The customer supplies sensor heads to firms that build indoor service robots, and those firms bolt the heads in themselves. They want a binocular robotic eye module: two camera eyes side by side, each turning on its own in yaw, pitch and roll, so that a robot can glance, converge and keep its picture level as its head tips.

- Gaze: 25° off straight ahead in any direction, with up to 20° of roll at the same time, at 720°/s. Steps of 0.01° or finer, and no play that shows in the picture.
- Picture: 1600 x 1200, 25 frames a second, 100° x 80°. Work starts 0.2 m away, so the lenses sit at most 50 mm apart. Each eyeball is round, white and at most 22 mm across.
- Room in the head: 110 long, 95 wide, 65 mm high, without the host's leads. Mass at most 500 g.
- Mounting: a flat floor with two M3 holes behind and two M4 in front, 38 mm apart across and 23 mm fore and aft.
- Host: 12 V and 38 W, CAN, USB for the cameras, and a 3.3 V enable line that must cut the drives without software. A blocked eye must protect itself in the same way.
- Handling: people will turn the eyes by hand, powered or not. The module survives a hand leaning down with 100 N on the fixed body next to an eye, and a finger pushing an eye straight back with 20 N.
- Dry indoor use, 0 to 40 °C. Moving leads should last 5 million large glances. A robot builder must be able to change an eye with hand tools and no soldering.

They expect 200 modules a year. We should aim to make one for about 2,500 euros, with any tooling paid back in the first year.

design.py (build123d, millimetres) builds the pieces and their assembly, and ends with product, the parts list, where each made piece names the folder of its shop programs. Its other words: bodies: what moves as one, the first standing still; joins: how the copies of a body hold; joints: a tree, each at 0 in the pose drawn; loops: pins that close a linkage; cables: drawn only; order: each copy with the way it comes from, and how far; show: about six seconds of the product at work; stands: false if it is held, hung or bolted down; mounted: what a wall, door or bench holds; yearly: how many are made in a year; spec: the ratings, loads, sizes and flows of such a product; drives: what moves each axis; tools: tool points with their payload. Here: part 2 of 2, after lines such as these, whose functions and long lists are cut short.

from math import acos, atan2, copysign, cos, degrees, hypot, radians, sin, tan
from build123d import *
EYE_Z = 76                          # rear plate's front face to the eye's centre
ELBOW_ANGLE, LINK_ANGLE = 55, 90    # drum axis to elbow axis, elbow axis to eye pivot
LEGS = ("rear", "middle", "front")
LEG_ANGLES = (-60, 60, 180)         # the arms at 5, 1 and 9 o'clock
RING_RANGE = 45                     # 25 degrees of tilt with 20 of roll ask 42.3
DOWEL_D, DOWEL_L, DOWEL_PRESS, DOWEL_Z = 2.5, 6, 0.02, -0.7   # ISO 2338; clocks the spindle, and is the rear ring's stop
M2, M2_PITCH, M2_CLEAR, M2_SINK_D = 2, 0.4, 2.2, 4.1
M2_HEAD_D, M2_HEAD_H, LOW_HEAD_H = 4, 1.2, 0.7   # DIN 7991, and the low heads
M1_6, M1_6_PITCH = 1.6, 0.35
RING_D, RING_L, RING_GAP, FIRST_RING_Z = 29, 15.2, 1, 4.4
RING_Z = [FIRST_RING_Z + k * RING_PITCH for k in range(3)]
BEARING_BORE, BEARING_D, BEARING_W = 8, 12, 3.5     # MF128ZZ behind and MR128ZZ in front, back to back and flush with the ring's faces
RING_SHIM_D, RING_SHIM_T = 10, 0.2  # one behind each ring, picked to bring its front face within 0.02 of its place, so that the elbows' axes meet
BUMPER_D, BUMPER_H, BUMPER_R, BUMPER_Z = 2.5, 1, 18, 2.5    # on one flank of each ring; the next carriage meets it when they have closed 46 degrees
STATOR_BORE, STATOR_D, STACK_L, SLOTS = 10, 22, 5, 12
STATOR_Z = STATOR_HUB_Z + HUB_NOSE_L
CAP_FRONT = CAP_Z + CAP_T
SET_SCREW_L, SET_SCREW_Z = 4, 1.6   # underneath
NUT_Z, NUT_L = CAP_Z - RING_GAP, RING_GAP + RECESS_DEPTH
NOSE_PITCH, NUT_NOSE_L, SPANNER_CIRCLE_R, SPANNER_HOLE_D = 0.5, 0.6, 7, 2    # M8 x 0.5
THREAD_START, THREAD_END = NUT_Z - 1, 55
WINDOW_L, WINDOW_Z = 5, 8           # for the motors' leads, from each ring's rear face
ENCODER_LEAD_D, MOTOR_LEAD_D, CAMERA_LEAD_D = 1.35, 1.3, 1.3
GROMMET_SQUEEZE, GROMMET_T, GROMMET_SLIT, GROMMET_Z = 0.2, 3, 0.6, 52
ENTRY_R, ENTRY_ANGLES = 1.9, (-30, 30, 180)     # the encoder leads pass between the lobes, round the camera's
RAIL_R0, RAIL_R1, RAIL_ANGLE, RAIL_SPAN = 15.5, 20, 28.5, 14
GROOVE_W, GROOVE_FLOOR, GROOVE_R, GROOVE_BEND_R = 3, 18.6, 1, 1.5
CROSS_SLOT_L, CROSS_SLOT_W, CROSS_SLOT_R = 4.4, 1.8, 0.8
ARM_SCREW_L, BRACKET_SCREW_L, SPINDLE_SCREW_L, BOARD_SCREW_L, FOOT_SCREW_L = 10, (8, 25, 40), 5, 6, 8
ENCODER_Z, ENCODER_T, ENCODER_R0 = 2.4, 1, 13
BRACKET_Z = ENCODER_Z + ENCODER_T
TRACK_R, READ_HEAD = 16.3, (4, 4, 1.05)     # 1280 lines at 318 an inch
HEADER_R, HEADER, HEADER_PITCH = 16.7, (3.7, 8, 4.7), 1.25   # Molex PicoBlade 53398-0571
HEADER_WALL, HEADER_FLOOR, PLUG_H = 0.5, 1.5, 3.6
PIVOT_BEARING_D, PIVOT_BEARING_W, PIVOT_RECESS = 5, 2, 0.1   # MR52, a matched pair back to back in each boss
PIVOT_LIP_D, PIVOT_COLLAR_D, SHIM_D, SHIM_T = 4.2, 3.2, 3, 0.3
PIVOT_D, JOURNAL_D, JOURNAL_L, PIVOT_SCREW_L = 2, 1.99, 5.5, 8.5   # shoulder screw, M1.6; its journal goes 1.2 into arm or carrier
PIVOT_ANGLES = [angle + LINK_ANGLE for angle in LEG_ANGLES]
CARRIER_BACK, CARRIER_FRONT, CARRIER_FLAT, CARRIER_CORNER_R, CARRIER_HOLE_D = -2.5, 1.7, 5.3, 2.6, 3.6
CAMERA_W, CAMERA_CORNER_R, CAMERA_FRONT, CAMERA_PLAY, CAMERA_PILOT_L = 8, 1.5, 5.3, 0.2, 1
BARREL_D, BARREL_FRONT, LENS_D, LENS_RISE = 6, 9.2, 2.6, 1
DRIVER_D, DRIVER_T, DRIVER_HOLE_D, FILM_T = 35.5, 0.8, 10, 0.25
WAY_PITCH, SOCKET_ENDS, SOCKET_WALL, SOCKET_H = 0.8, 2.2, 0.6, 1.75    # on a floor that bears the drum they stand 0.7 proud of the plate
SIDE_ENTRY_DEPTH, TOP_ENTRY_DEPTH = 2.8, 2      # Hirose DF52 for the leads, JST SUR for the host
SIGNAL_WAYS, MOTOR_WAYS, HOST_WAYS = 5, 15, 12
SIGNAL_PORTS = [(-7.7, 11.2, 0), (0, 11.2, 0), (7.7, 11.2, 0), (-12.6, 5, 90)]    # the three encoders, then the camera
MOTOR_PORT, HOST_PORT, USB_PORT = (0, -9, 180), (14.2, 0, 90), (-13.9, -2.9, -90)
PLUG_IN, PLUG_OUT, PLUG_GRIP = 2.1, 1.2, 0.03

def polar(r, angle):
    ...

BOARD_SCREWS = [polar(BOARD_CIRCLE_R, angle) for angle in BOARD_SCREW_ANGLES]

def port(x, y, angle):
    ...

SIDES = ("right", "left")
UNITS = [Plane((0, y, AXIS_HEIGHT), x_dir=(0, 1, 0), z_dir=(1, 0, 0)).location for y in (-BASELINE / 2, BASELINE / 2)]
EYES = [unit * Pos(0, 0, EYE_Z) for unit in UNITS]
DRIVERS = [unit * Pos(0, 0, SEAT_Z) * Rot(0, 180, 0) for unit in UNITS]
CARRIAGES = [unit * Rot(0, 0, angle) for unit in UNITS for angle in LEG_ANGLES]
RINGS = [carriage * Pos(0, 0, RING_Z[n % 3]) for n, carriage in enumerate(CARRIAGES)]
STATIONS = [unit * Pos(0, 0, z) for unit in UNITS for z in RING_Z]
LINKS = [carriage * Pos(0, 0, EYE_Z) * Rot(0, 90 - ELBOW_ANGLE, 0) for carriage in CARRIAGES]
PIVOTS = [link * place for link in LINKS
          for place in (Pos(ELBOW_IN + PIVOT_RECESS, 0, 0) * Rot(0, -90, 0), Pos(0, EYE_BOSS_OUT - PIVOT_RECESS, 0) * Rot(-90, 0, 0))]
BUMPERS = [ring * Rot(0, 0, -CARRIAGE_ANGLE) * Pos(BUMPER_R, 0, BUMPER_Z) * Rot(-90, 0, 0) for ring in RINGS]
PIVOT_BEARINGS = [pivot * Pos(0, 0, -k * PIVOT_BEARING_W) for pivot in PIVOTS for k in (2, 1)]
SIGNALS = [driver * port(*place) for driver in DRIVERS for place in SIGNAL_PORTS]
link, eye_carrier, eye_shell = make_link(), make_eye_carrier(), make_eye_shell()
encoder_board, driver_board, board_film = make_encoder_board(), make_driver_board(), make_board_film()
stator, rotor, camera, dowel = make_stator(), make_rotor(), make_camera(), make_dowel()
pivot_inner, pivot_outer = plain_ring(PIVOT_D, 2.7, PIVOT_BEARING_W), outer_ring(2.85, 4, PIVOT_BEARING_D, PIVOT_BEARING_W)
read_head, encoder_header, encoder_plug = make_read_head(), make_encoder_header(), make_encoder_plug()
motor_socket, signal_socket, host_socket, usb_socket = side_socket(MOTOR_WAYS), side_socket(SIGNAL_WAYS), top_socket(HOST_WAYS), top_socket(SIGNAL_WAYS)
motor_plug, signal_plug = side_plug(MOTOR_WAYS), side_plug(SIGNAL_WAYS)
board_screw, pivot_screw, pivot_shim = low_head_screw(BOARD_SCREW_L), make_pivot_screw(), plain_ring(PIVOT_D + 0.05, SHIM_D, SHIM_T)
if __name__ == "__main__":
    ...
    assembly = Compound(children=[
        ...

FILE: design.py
        *[place * Pos(0, 0, ENCODER_Z) * encoder_board for place in CARRIAGES],  # Encoder board
        *[place * Pos(TRACK_R, 0, ENCODER_Z) * read_head for place in CARRIAGES],  # Encoder head
        *[place * Pos(HEADER_R, 0, BRACKET_Z) * encoder_header for place in CARRIAGES],  # Encoder header
        *[place * Pos(HEADER_R, 0, BRACKET_Z + HEADER_FLOOR) * encoder_plug for place in CARRIAGES],  # Encoder plug
        *[place * link for place in LINKS],  # Link
        *[place * pivot_inner for place in PIVOT_BEARINGS],  # Pivot bearing inner
        *[place * pivot_outer for place in PIVOT_BEARINGS],  # Pivot bearing outer
        *[place * pivot_shim for place in PIVOTS],  # Pivot shim
        *[place * Pos(0, 0, SHIM_T) * pivot_screw for place in PIVOTS],  # Pivot screw
        *[place * eye_carrier for place in EYES],  # Eye carrier
        *[place * camera for place in EYES],  # Camera
        *[place * eye_shell for place in EYES],  # Eye shell
        *[place * Pos(0, 0, -FILM_T) * board_film for place in DRIVERS],  # Board film
        *[place * driver_board for place in DRIVERS],  # Driver board
        *[place * Pos(x, y, DRIVER_T) * board_screw for place in DRIVERS for x, y in BOARD_SCREWS],  # Board screw
        *[place * port(*MOTOR_PORT) * motor_socket for place in DRIVERS],  # Motor socket
        *[place * port(*MOTOR_PORT) * motor_plug for place in DRIVERS],  # Motor plug
        *[place * signal_socket for place in SIGNALS],  # Signal socket
        *[place * signal_plug for place in SIGNALS],  # Signal plug
        *[place * port(*HOST_PORT) * host_socket for place in DRIVERS],  # Host socket
        *[place * port(*USB_PORT) * usb_socket for place in DRIVERS],  # USB socket
    ])


# ---- How it moves and goes together
def point(place, x=0, y=0, z=0):
    return [round(v, 5) for v in (place * Pos(x, y, z)).position]


def way(place, x=0, y=0, z=1):
    return [round(v, 7) for v in (place * Pos(x, y, z)).position - place.position]


def copies(piece, n, each=1):
    """The names of a piece's copies in the n-th unit, leg or pivot, which has `each` of them."""
    return [f"{piece}-{n * each + k + 1}" for k in range(each)]


def one(piece, n):
    return f"{piece}-{n + 1}"


def put(names, direction=None, travel=0):
    names = [names] if isinstance(names, str) else names
    return {"put": names, "from": direction, "travel": travel} if direction else {"put": names}


def bearing(kind, n):
    return [one(f"{kind} bearing inner", n), one(f"{kind} bearing outer", n)]


def pivot_pair_steps(p):
    """The pair is clamped back to back on a setting pin and bonded as one, home on the lip, so that no compound gets between its faces."""
    first, second = (bearing("Pivot", 2 * p + i) for i in (0, 1))
    return [{"group": f"pair {p + 1}", "steps": [put(first), put(second, way(PIVOTS[p]), 6)]}, put(f"@pair {p + 1}", way(PIVOTS[p]), 6)]


def pivot_screw_steps(p):
    """The shim goes on the screw first; it keeps the head off the outer ring. The screw draws the inner rings together, which sets the pair's preload."""
    shim, screw = one("Pivot shim", p), one("Pivot screw", p)
    return [{"group": f"pivot {p + 1}", "steps": [put(screw), put(shim, way(PIVOTS[p], z=-1), PIVOT_SCREW_L + 1)]}, put(f"@pivot {p + 1}", way(PIVOTS[p]), 10)]


def plug_step(name, socket):
    return {"put": [name], "path": [way(socket, 0, -PLUG_IN - 0.1, 0), way(socket, z=8)]}


FORWARD, BACKWARD, DOWNWARD = [1, 0, 0], [-1, 0, 0], [0, 0, -1]
bodies, joins, joints, loops, drives, cables, order = {"frame": ["Base-1"]}, [], [], [], [], [], [put("Base-1")]

for u, side in enumerate(SIDES):
    eye = f"{side} eye"
    bodies[eye] = [one(piece, u) for piece in ("Eye carrier", "Camera", "Eye shell")]
    joins += [[one(a, u), one(b, u), how] for a, b, how in (
        ("Scale ring", "Rear plate", "glue"), ("Dowel", "Spindle", "press"), ("Camera", "Eye carrier", "glue"), ("Eye shell", "Eye carrier", "glue"),
        ("Grommet", "Spindle", "press"), ("Motor socket", "Driver board", "solder"), ("Host socket", "Driver board", "solder"),
        ("USB socket", "Driver board", "solder"), ("Motor plug", "Motor socket", "press"))]
    sockets, plugs = (copies(f"Signal {piece}", u, len(SIGNAL_PORTS)) for piece in ("socket", "plug"))
    joins += [join for socket, plug in zip(sockets, plugs) for join in ([socket, one("Driver board", u), "solder"], [plug, socket, "press"])]
    drum = [put(one("Spindle", u)), put(one("Dowel", u), BACKWARD, 8)]
    head = [put(one("Eye carrier", u)), put(one("Camera", u), FORWARD, 8)]
    encoders, plugging = [], []
    for k, leg in enumerate(LEGS):
        n, name, title = 3 * u + k, f"{side} {leg}", leg.capitalize()
        elbow, pivot = 2 * n, 2 * n + 1
        bodies[f"{name} ring"] = [
            *[one(piece, n) for piece in ("Ring", "Rotor", "End plate", "Wave washer", "Flanged bearing outer", "Ring bearing outer", "Bumper",
                                          "Encoder board", "Encoder head", "Encoder header", "Encoder plug")],
            one(f"{title} arm", u), one(f"{title} bracket", u), *copies(f"{title} bracket screw", u, 2), *copies("Arm screw", n, 2),
            one("Pivot screw", elbow), one("Pivot shim", elbow), *copies("Pivot bearing inner", elbow, 2)]
        bodies[f"{name} link"] = [one("Link", n), *copies("Pivot bearing outer", n, 4)]
        bodies[eye] += [one("Pivot screw", pivot), one("Pivot shim", pivot), *copies("Pivot bearing inner", pivot, 2)]
        joins += [[one(a, n), one(b, n), how] for a, b, how in (
            ("Rotor", "Ring", "glue"), ("Stator", "Stator hub", "glue"), ("Flanged bearing outer", "Ring", "press"), ("End plate", "Ring", "glue"),
            ("Ring bearing outer", "End plate", "glue"), ("Bumper", "Ring", "glue"), ("Encoder head", "Encoder board", "solder"),
            ("Encoder header", "Encoder board", "solder"), ("Encoder plug", "Encoder header", "press"))]
        joins += [[outer, one("Link", n), "glue"] for outer in copies("Pivot bearing outer", n, 4)]

        joints += [
            {"name": f"{name} ring", "type": "hinge", "on": "frame", "moves": f"{name} ring", "at": point(RINGS[n], z=RING_L / 2), "axis": FORWARD,
             "range": [-RING_RANGE, RING_RANGE]},
            {"name": f"{name} elbow", "type": "hinge", "on": f"{name} ring", "moves": f"{name} link",
             "at": point(PIVOTS[elbow], z=-PIVOT_BEARING_W), "axis": way(PIVOTS[elbow])}]
        eye_pivot = {"at": point(PIVOTS[pivot], z=-PIVOT_BEARING_W), "axis": way(PIVOTS[pivot])}
        if k == 0:
            joints += [{"name": f"{side} eye pivot", "type": "hinge", "on": f"{name} link", "moves": eye, **eye_pivot}]
        else:
            loops += [{"between": [f"{name} link", eye], **eye_pivot}]
        drives += [{"joint": f"{name} ring", "by": [one("Stator", n), one("Rotor", n)], "rated": 0.01, "peak": 0.03, "speed": 1100, "brake": False}]

        drum += [
            put(one("Ring shim", n), FORWARD, 55), *([put(one(f"{title} spacer", u), FORWARD, 40)] if k else []),
            {"group": f"{name} rotor", "steps": [put(one("Ring", n)), put(bearing("Flanged", n), BACKWARD, 6), put(one("Rotor", n), FORWARD, 16),
                                                 put(one("Bumper", n), way(BUMPERS[n], z=-1), 5)]},
            put(f"@{name} rotor", FORWARD, 60),
            {"group": f"{name} stator", "steps": [put(one("Stator hub", n)), put(one("Stator", n), BACKWARD, 10)]},
            put(f"@{name} stator", FORWARD, 60),
            put(one("End plate", n), FORWARD, 50), put(one("Wave washer", n), FORWARD, 50), put(bearing("Ring", n), FORWARD, 50)]
        encoders += [
            put(one(f"{title} bracket", u), BACKWARD, 45),
            {"group": f"{name} encoder", "steps": [put(one("Encoder board", n)), put(one("Encoder head", n), BACKWARD, 5), put(one("Encoder header", n), FORWARD, 5)]},
            put(f"@{name} encoder", BACKWARD, 15), put(copies(f"{title} bracket screw", u, 2), BACKWARD, BRACKET_SCREW_L[k] + 5)]
        plugging += [{"put": [one("Encoder plug", n)], "path": [way(CARRIAGES[n], z=PLUG_H), way(CARRIAGES[n], 8, 0, 0)]}]
        head += [
            {"group": f"{name} leg", "steps": [
                put(one("Link", n)), *pivot_pair_steps(elbow), *pivot_pair_steps(pivot),
                put(one(f"{title} arm", u), way(PIVOTS[elbow], z=-1), 10), *pivot_screw_steps(elbow)]},
            put(f"@{name} leg", way(PIVOTS[pivot]), 6), *pivot_screw_steps(pivot)]

    order += [
        {"group": f"{side} unit", "steps": [
            *drum, put(one("Spindle nut", u), FORWARD, 8), put(one("Cap", u), FORWARD, 8), put(one("Cap set screw", u), DOWNWARD, 8), *encoders,
            {"group": f"{side} plate", "steps": [put(one("Rear plate", u)), put(one("Scale ring", u), FORWARD, 5)]},
            put(f"@{side} plate", BACKWARD, 10), put(copies("Spindle screw", u, 3), BACKWARD, 10), put(one("Board film", u), BACKWARD, 10),
            {"group": f"{side} driver", "steps": [
                put(one("Driver board", u)), put([*sockets, *[one(f"{kind} socket", u) for kind in ("Motor", "Host", "USB")]], BACKWARD, 5)]},
            put(f"@{side} driver", BACKWARD, 10), put(copies("Board screw", u, 2), BACKWARD, 10), plug_step(one("Motor plug", u), DRIVERS[u] * port(*MOTOR_PORT)),
            {"group": f"{side} head", "steps": [*head, put(one("Eye shell", u), FORWARD, 12)]},
            put(f"@{side} head", FORWARD, 45), put(copies("Arm screw", u, 6), FORWARD, ARM_SCREW_L + 1), *plugging,
            *[plug_step(plug, DRIVERS[u] * port(*place)) for plug, place in zip(plugs, SIGNAL_PORTS)],
            {"put": [one("Grommet", u)], "path": [way(UNITS[u], z=CAP_FRONT + 0.2 - GROMMET_Z), way(UNITS[u], 25, 0, 0)]}]},
        put(f"@{side} unit", [0, 0, 1], 30), put(copies("Foot screw", u, 3), FORWARD, 12)]


def lead(d, finish, *stations):
    return {"d": d, "finish": finish, "through": [[body, point(place, *at), way(place, *heading)] for body, place, at, heading in stations]}


def bend(body, place, centre, r, *angles):
    """Stations round an arc about (x, z) in the place's XZ plane; the angles run from +x toward +z."""
    turn = 90 if angles[-1] > angles[0] else -90
    return [(body, place, (centre[0] + x, 0, centre[1] + z), (dx, 0, dz))
            for angle in angles for (x, z), (dx, dz) in [(polar(r, angle), polar(1, angle + turn))]]


def facing(unit, start, end):
    """A place at start whose x points to end."""
    return unit * Pos(*start) * Rot(0, 0, degrees(atan2(end[1] - start[1], end[0] - start[0])))


def to_plug(u, lane, socket, across=0):
    """Out of the spindle's rear mouth, over the driver board and into a plug."""
    plug = DRIVERS[u] * port(*socket) * Pos(across, -SIDE_ENTRY_DEPTH / 2 - PLUG_OUT, SOCKET_H / 2)
    *end, z = point(UNITS[u].inverse() * plug)
    out = facing(UNITS[u], lane, end)
    return [*bend("frame", out, (BEND_R, z + BEND_R), BEND_R, 180, 225, 270), ("frame", out, (hypot(end[0] - lane[0], end[1] - lane[1]), 0, z), (1, 0, 0))]


def jog(body, place, x, z, aside, r, along=1):
    """Two arcs that set a lead aside in x while it runs along z: the stations at their turning point and at their end."""
    angle = acos(1 - abs(aside) / (2 * r))
    run = along * r * sin(angle)
    return [(body, place, (x + aside / 2, 0, z + run), (copysign(sin(angle), aside), 0, along * cos(angle))), (body, place, (x + aside, 0, z + 2 * run), (0, 0, along))]


# Electrics. The host's enclosure (computer, 12 V 5 A supply, ports) is a cabinet of its own; its leads end at each host socket and USB socket.
#   12 V, 1.6 A peak an eye: host socket (four ways each pole) -> 2 A fuse -> polarity diode -> three DRV8311 drivers.
#   3.3 V, 0.2 A: step-down converter -> controller, CAN transceiver and the three read heads.
#   Motors (0.17 A rated, 0.5 A peak, 60 mN m/A): one DRV8311 each -> five ways of the motor plug (three phases, two for the thermistor)
#     -> spindle -> window -> stator. Five AWG 32 wires of 0.4 in a PTFE sleeve.
#   Encoders (3.3 V, A, B, index, ground): read head -> header -> groove, cross slot, cap and spindle -> a five-way signal plug each -> the
#     controller's timers. Five high-flex AWG 32 wires of 0.5, which the crimps at both ends take (PicoBlade 50058, DF52-2832).
#     Within its stops a head passes one index mark only, its own, and finds it in a roll at power-up.
#   Camera (USB 2.0, 5 V 0.15 A from the host): shielded AWG 32 lead with a twisted pair -> carrier, cap and spindle -> its own five-way
#     signal plug -> 90 ohm pair with ESD diodes, on a ground apart from the motors' -> USB socket.
#   Stop and stall: the host's 3.3 V enable line runs through the three windings' PTC thermistors to the drivers, and is pulled low there.
#     Opening it, or any winding passing its thermistor's 90 C, cuts all three without the controller. There are no brakes and no fan.
# The leads' ways. The grommet grips the moving ones, so nothing slides: all their slack lies in free bows ahead of the cap.
# An encoder lead's five wires lie loose there, so each flexes by itself, at ten times its diameter.
BEND_R, ARCH_R, ARCH_TOP = 4.2, 5, 62.4     # an encoder lead's arch has 3.3 of slack, of which a ring at its stop takes 1.3
BOW_R, BOW_SAG, BOW_START = 4.7, 4.5, 74.2  # the camera's bow has 3.2; 30 degrees of tilt take 0.4, and a limp eye on its bumpers 1.8
LANE_R, ENCODER_LANES, MOTOR_LANES, MOTOR_GROUPS = 1.7, (30, 90, 150), (270, 330, 210), (0, 1, -1)
REARWARD, AHEAD = (0, 0, -1), (0, 0, 1)
for u, (side, unit) in enumerate(zip(SIDES, UNITS)):
    hanging = unit * Rot(0, 0, -90)
    sag = jog("frame", hanging, 0, BOW_START, BOW_SAG, BOW_R, -1)
    cables += [lead(CAMERA_LEAD_D, "black rubber", *[(f"{side} eye", unit, (0, 0, z), REARWARD) for z in (EYE_Z + CARRIER_FRONT - CAMERA_PILOT_L, BOW_START)],
                    *sag, *jog("frame", hanging, BOW_SAG, sag[-1][2][2], -BOW_SAG, BOW_R, -1),
                    ("frame", unit, (0, 0, GROMMET_Z), REARWARD), *to_plug(u, (0, 0), SIGNAL_PORTS[3]))]
    for k, leg in enumerate(LEGS):
        body, carriage, entry, lane = f"{side} {leg} ring", CARRIAGES[3 * u + k], polar(ENTRY_R, ENTRY_ANGLES[k]), polar(LANE_R, ENCODER_LANES[k])
        plug_z, groove_r = BRACKET_Z + HEADER_FLOOR + PLUG_H, GROOVE_FLOOR + ENCODER_LEAD_D / 2
        slot_r, slot_z = RAIL_R0 + 0.5, CAP_FRONT + CROSS_SLOT_W - ENCODER_LEAD_D / 2 - 0.05
        arch = facing(unit, entry, polar(slot_r, LEG_ANGLES[k]))
        cables += [lead(ENCODER_LEAD_D, "light grey plastic",
                        (body, carriage, (HEADER_R, 0, plug_z), AHEAD), *jog(body, carriage, HEADER_R, plug_z, groove_r - HEADER_R, BEND_R),
                        (body, carriage, (groove_r, 0, slot_z - 3 * BEND_R), AHEAD), *bend(body, carriage, (slot_r, slot_z - BEND_R), BEND_R, 0, 45, 90),
                        (body, arch, (ARCH_R, 0, ARCH_TOP), (-1, 0, 0)), ("frame", arch, (0, 0, ARCH_TOP - ARCH_R), REARWARD),
                        ("frame", unit, (*entry, GROMMET_Z), REARWARD), ("frame", unit, (*lane, RING_Z[2] + WINDOW_Z), REARWARD),
                        *to_plug(u, lane, SIGNAL_PORTS[k]))]
        window, lane = STATIONS[3 * u + k] * Rot(0, 0, -90), polar(LANE_R, MOTOR_LANES[k])
        exit_x, exit_z = polar(BEND_R, 110)
        centre = (STATOR_BORE / 2 - exit_x, STATOR_Z + STACK_L + MOTOR_LEAD_D / 2 + 0.1 - exit_z)
        cables += [lead(MOTOR_LEAD_D, "red plastic", *bend("frame", window, centre, BEND_R, 110, 145, 180),
                        *([("frame", unit, (*lane, RING_Z[k] - RING_GAP), REARWARD)] if k else []),
                        *to_plug(u, lane, MOTOR_PORT, MOTOR_GROUPS[k] * SIGNAL_WAYS * WAY_PITCH))]


def ring_angles(yaw, pitch, roll):
    """The three ring angles that turn an eye so: each elbow's axis stays square to its eye pivot."""
    turn, angles = Rot(0, yaw, 0) * Rot(-pitch, 0, 0) * Rot(0, 0, roll), []
    for home, pivot_angle in zip(LEG_ANGLES, PIVOT_ANGLES):
        x, y, z = (turn * Pos(*polar(1, pivot_angle))).position
        angle = degrees(atan2(y, x) - acos(z / hypot(x, y) / tan(radians(ELBOW_ANGLE)))) - home
        angles.append(round((angle + 180) % 360 - 180, 1))
    return angles


def gaze(seconds, yaw=0, pitch=0, roll=0, converge=0):
    move = {f"{side} {leg} ring": angle for side, inwards in zip(SIDES, (1, -1))
            for leg, angle in zip(LEGS, ring_angles(yaw + inwards * converge, pitch, roll))}
    return {"move": move, "seconds": seconds}


def made(name, material, finish="polished aluminium", **more):
    return {name: {"folder": name.lower().replace(" ", "_"), "material": material, "finish": finish, **more}}


def bought(name, what, finish, material, grams, **more):
    return {name: {"bought": what, "finish": finish, "material": material, "grams": grams, **more}}


def screw(name, what, length, plain, grams, d=M2, pitch=M2_PITCH):
    thread = {"male": True, "d": d, "pitch": pitch, "from": [0, 0, -plain], "to": [0, 0, -length]}
    return bought(name, what, "stainless steel", "stainless steel 304", grams, threads=[thread])


ALLOY, HARD_ALLOY = "aluminium 6061-T6", "aluminium 7075-T6"
MOTOR = "frameless outer-rotor brushless motor 2205, 12 V 0.5 A, 20 ohms, 60 mN m/A, with PTC thermistor 90 C to DIN 44081"
FLANGED_BEARING, RING_BEARING = "flanged ball bearing MF128ZZ 8x12x3.5", "ball bearing MR128ZZ 8x12x3.5"
# The pivots lie beyond the encoders, which cannot see their play: they run preloaded, and links and arms give what the axes miss the centre by.
PIVOT_BEARING = "ball bearing MR52 2x5x2, in matched duplex pairs back to back (DB), faces ground for 3 N preload"

product = {
    "name": "Parallel binocular eye module",
    "yearly": 200,
    "pieces": {
        **made("Base", ALLOY), **made("Rear plate", HARD_ALLOY), **made("Ring", ALLOY), **made("End plate", ALLOY, "aluminium"),
        **made("Stator hub", ALLOY, "aluminium"), **made("Middle spacer", HARD_ALLOY, "aluminium"), **made("Front spacer", HARD_ALLOY, "aluminium"),
        **made("Spindle", "stainless steel 420", "blackened steel", threads=[
            {"male": True, "d": BEARING_BORE, "pitch": NOSE_PITCH, "from": [0, 0, THREAD_START], "to": [0, 0, THREAD_END]}]),
        **made("Spindle nut", HARD_ALLOY, "black anodised aluminium", threads=[
            {"male": False, "d": BEARING_BORE, "pitch": NOSE_PITCH, "from": [0, 0, 0], "to": [0, 0, NUT_L]}]),
        **made("Cap", ALLOY), **made("Grommet", "silicone", "black rubber"), **made("Board film", "PET", "white plastic"),
        **made("Rear arm", HARD_ALLOY), **made("Middle arm", HARD_ALLOY), **made("Front arm", HARD_ALLOY),
        **made("Rear bracket", HARD_ALLOY), **made("Middle bracket", HARD_ALLOY), **made("Front bracket", HARD_ALLOY),
        **made("Link", HARD_ALLOY), **made("Eye carrier", HARD_ALLOY), **made("Eye shell", "ABS", "white plastic"),
        **made("Encoder board", "FR4", "green plastic"), **made("Driver board", "FR4", "green plastic"),
        **bought("Stator", MOTOR, "copper", "electrical steel M270-35A", 12),
        **bought("Rotor", MOTOR, "dark grey paint", "mild steel S235", 5.5),
        **bought("Flanged bearing inner", FLANGED_BEARING, "steel", "bearing steel 100Cr6", 0.4),
        **bought("Flanged bearing outer", FLANGED_BEARING, "steel", "bearing steel 100Cr6", 0.75),
        **bought("Ring bearing inner", RING_BEARING, "steel", "bearing steel 100Cr6", 0.4),
        **bought("Ring bearing outer", RING_BEARING, "steel", "bearing steel 100Cr6", 0.6),
        **bought("Pivot bearing inner", PIVOT_BEARING, "steel", "stainless steel 420", 0.05),
        **bought("Pivot bearing outer", PIVOT_BEARING, "steel", "stainless steel 420", 0.1),
        **bought("Wave washer", "wave washer 10.2x11.8x0.15, 0.8 free, 5 N as fitted", "steel", "spring steel", 0.03, flexible=True),
        **bought("Ring shim", f"bearing shim ring {BEARING_BORE}x{RING_SHIM_D}x{RING_SHIM_T}, picked from 0.15 to 0.5", "steel", "stainless steel 304", 0.04),
        **bought("Scale ring", "reflective aluminium encoder code disc 38x24.4 with D-bore, 1280 lines and 3 index marks", "#3a3a3c paint", ALLOY, 0.9),
        **bought("Encoder head", "reflective optical encoder AEDR-9830, 3.3 V 35 mA, 16x interpolation", "black plastic", "PC", 0.03),
        **bought("Encoder header", "connector header Molex PicoBlade 53398-0571", "#e4dfd2 plastic", "PA6", 0.2),
        **bought("Encoder plug", "connector plug Molex PicoBlade 51021-0500", "#e4dfd2 plastic", "PA6", 0.08),
        **bought("Motor socket", "connector socket Hirose DF52-15S-0.8H, 0.8 A a way", "#e4dfd2 plastic", "PA6", 0.08),
        **bought("Motor plug", "connector plug Hirose DF52-15P-0.8C, crimped, AWG 28 to 32", "white plastic", "PA6", 0.06),
        **bought("Signal socket", "connector socket Hirose DF52-5S-0.8H", "#e4dfd2 plastic", "PA6", 0.04),
        **bought("Signal plug", "connector plug Hirose DF52-5P-0.8C, crimped, AWG 28 to 32", "white plastic", "PA6", 0.02),
        **bought("Host socket", "connector socket JST BM12B-SURS-TF, 12 V 2 A on four ways, enable and CAN", "#e4dfd2 plastic", "PA6", 0.07),
        **bought("USB socket", "connector socket JST BM05B-SURS-TF, the camera's USB with its shield", "#e4dfd2 plastic", "PA6", 0.04),
        **bought("Camera", "USB camera module 8x8 with lens and shielded lead, 1600x1200, 100 x 80 degrees, 5 V 0.15 A", "black plastic", "PC", 0.7),
        "Foot screw": {"bought": f"ISO10642 M3x{FOOT_SCREW_L}", "finish": "stainless steel"},
        "Dowel": {"bought": f"ISO2338 {DOWEL_D}x{DOWEL_L}"},
        "Cap set screw": {"bought": f"ISO4026 M{M1_6}x{SET_SCREW_L}", "finish": "stainless steel"},
        "Bumper": {"bought": f"FOOT {BUMPER_D}x{BUMPER_H}", "finish": "black rubber"},

        **screw("Arm screw", f"countersunk socket screw DIN 7991 M2x{ARM_SCREW_L}", ARM_SCREW_L, M2_HEAD_H, 0.22),
        **screw("Spindle screw", f"countersunk socket screw DIN 7991 M2x{SPINDLE_SCREW_L}", SPINDLE_SCREW_L, M2_HEAD_H, 0.12),
        **screw("Board screw", f"low-head cross-recess screw M2x{BOARD_SCREW_L}", BOARD_SCREW_L, 0, 0.18),
        **screw("Rear bracket screw", f"cheese head screw DIN 84 M2x{BRACKET_SCREW_L[0]}", BRACKET_SCREW_L[0], 0, 0.26),
        **screw("Middle bracket screw", f"cheese head screw DIN 84 M2x{BRACKET_SCREW_L[1]}", BRACKET_SCREW_L[1], 0, 0.58),
        **screw("Front bracket screw", f"cheese head screw DIN 84 M2x{BRACKET_SCREW_L[2]}", BRACKET_SCREW_L[2], 0, 0.87),
        **screw("Pivot screw", f"low-head precision shoulder screw, shoulder {PIVOT_D}g6 x {JOURNAL_L}, M1.6x{PIVOT_SCREW_L - JOURNAL_L:g}",
                PIVOT_SCREW_L, JOURNAL_L, 0.24, M1_6, M1_6_PITCH),
        **bought("Pivot shim", f"bearing shim ring 2x{SHIM_D}x{SHIM_T}", "steel", "stainless steel 304", 0.01),
    },
    "bodies": bodies,
    # Nothing is pressed on the spindle. End plates and front bearings go in by hand with slow retaining compound, which cures once the nut has
    # loaded the wave washers and while a V-block holds the rings in line: each ring then runs on a locked 5 N preload, with no seat left to float.
    "joins": joins,
    # Each ring has a stop of its own at 48 degrees. The ranges also hang together: the bumpers meet the next carriage when two rings have closed
    # 46 degrees, 2 before links or boards would, and the controller allows 45. That gives 29 degrees of tilt in every direction, but not 25 of
    # yaw and 25 of pitch at once. Each range is given as if it stood alone
    "joints": joints,
    "loops": loops,
    # Direct drive. The eye's 720 degrees a second ask up to 1030 of a ring; at 1100 the peak current needs 11.4 V of the drivers' 11.6.
    "drives": drives,
    "tools": [{"on": one("Camera", u), "at": point(eye, z=BARREL_FRONT), "payload_kg": 0} for u, eye in enumerate(EYES)],   # the camera is the only load
    # Each bundle is drawn as one cable. A dab of peel-off silicone keeps an encoder lead in its arm's groove, and one beds it in the slot
    "cables": cables,
    # All leads come crimped. A motor's contacts go through its window once the stator is home, in sight through the ring's open mouth, and click
    # into the motor plug behind the plate. An encoder lead is laid through its arm's slot on the bench, and gets its front housing there.
    # The head goes on with its four leads, whose signal plugs pass the cap and the spindle one after another; the grommet is pushed in last.
    # For service, pull the grommet, the four signal plugs and the three encoder plugs: the head then comes off with six screws, leads and all.
    # The driver board takes two (the plugs pass its hole). The encoder boards' screws are free once the drum is off its plate, which takes three more.
    # Warmed to 100 C, an end plate draws out by its two holes.
    "order": order,
    "show": [gaze(0.6, yaw=25), gaze(0.8, yaw=-25), gaze(0.7, pitch=25), gaze(0.8, pitch=-25), gaze(0.7, converge=15),
             gaze(0.7, roll=20), gaze(0.8, roll=-20), gaze(0.7, yaw=20, pitch=15, roll=20), gaze(0.6)],
    "stands": False,
    "mounted": ["Base-1"],          # by two M3 button heads (ISO 7380), which the foot screws pass over, and two M4 countersunk, before the units go on
    "spec": {"size": [100, 85, 56], "grams": 420, "volts": 12, "watts": 38,
             "loads": [{"on": "Cap-1", "newtons": 100, "way": [0, 0, -1]}, {"on": "Eye shell-1", "newtons": 20, "way": BACKWARD}]},
}
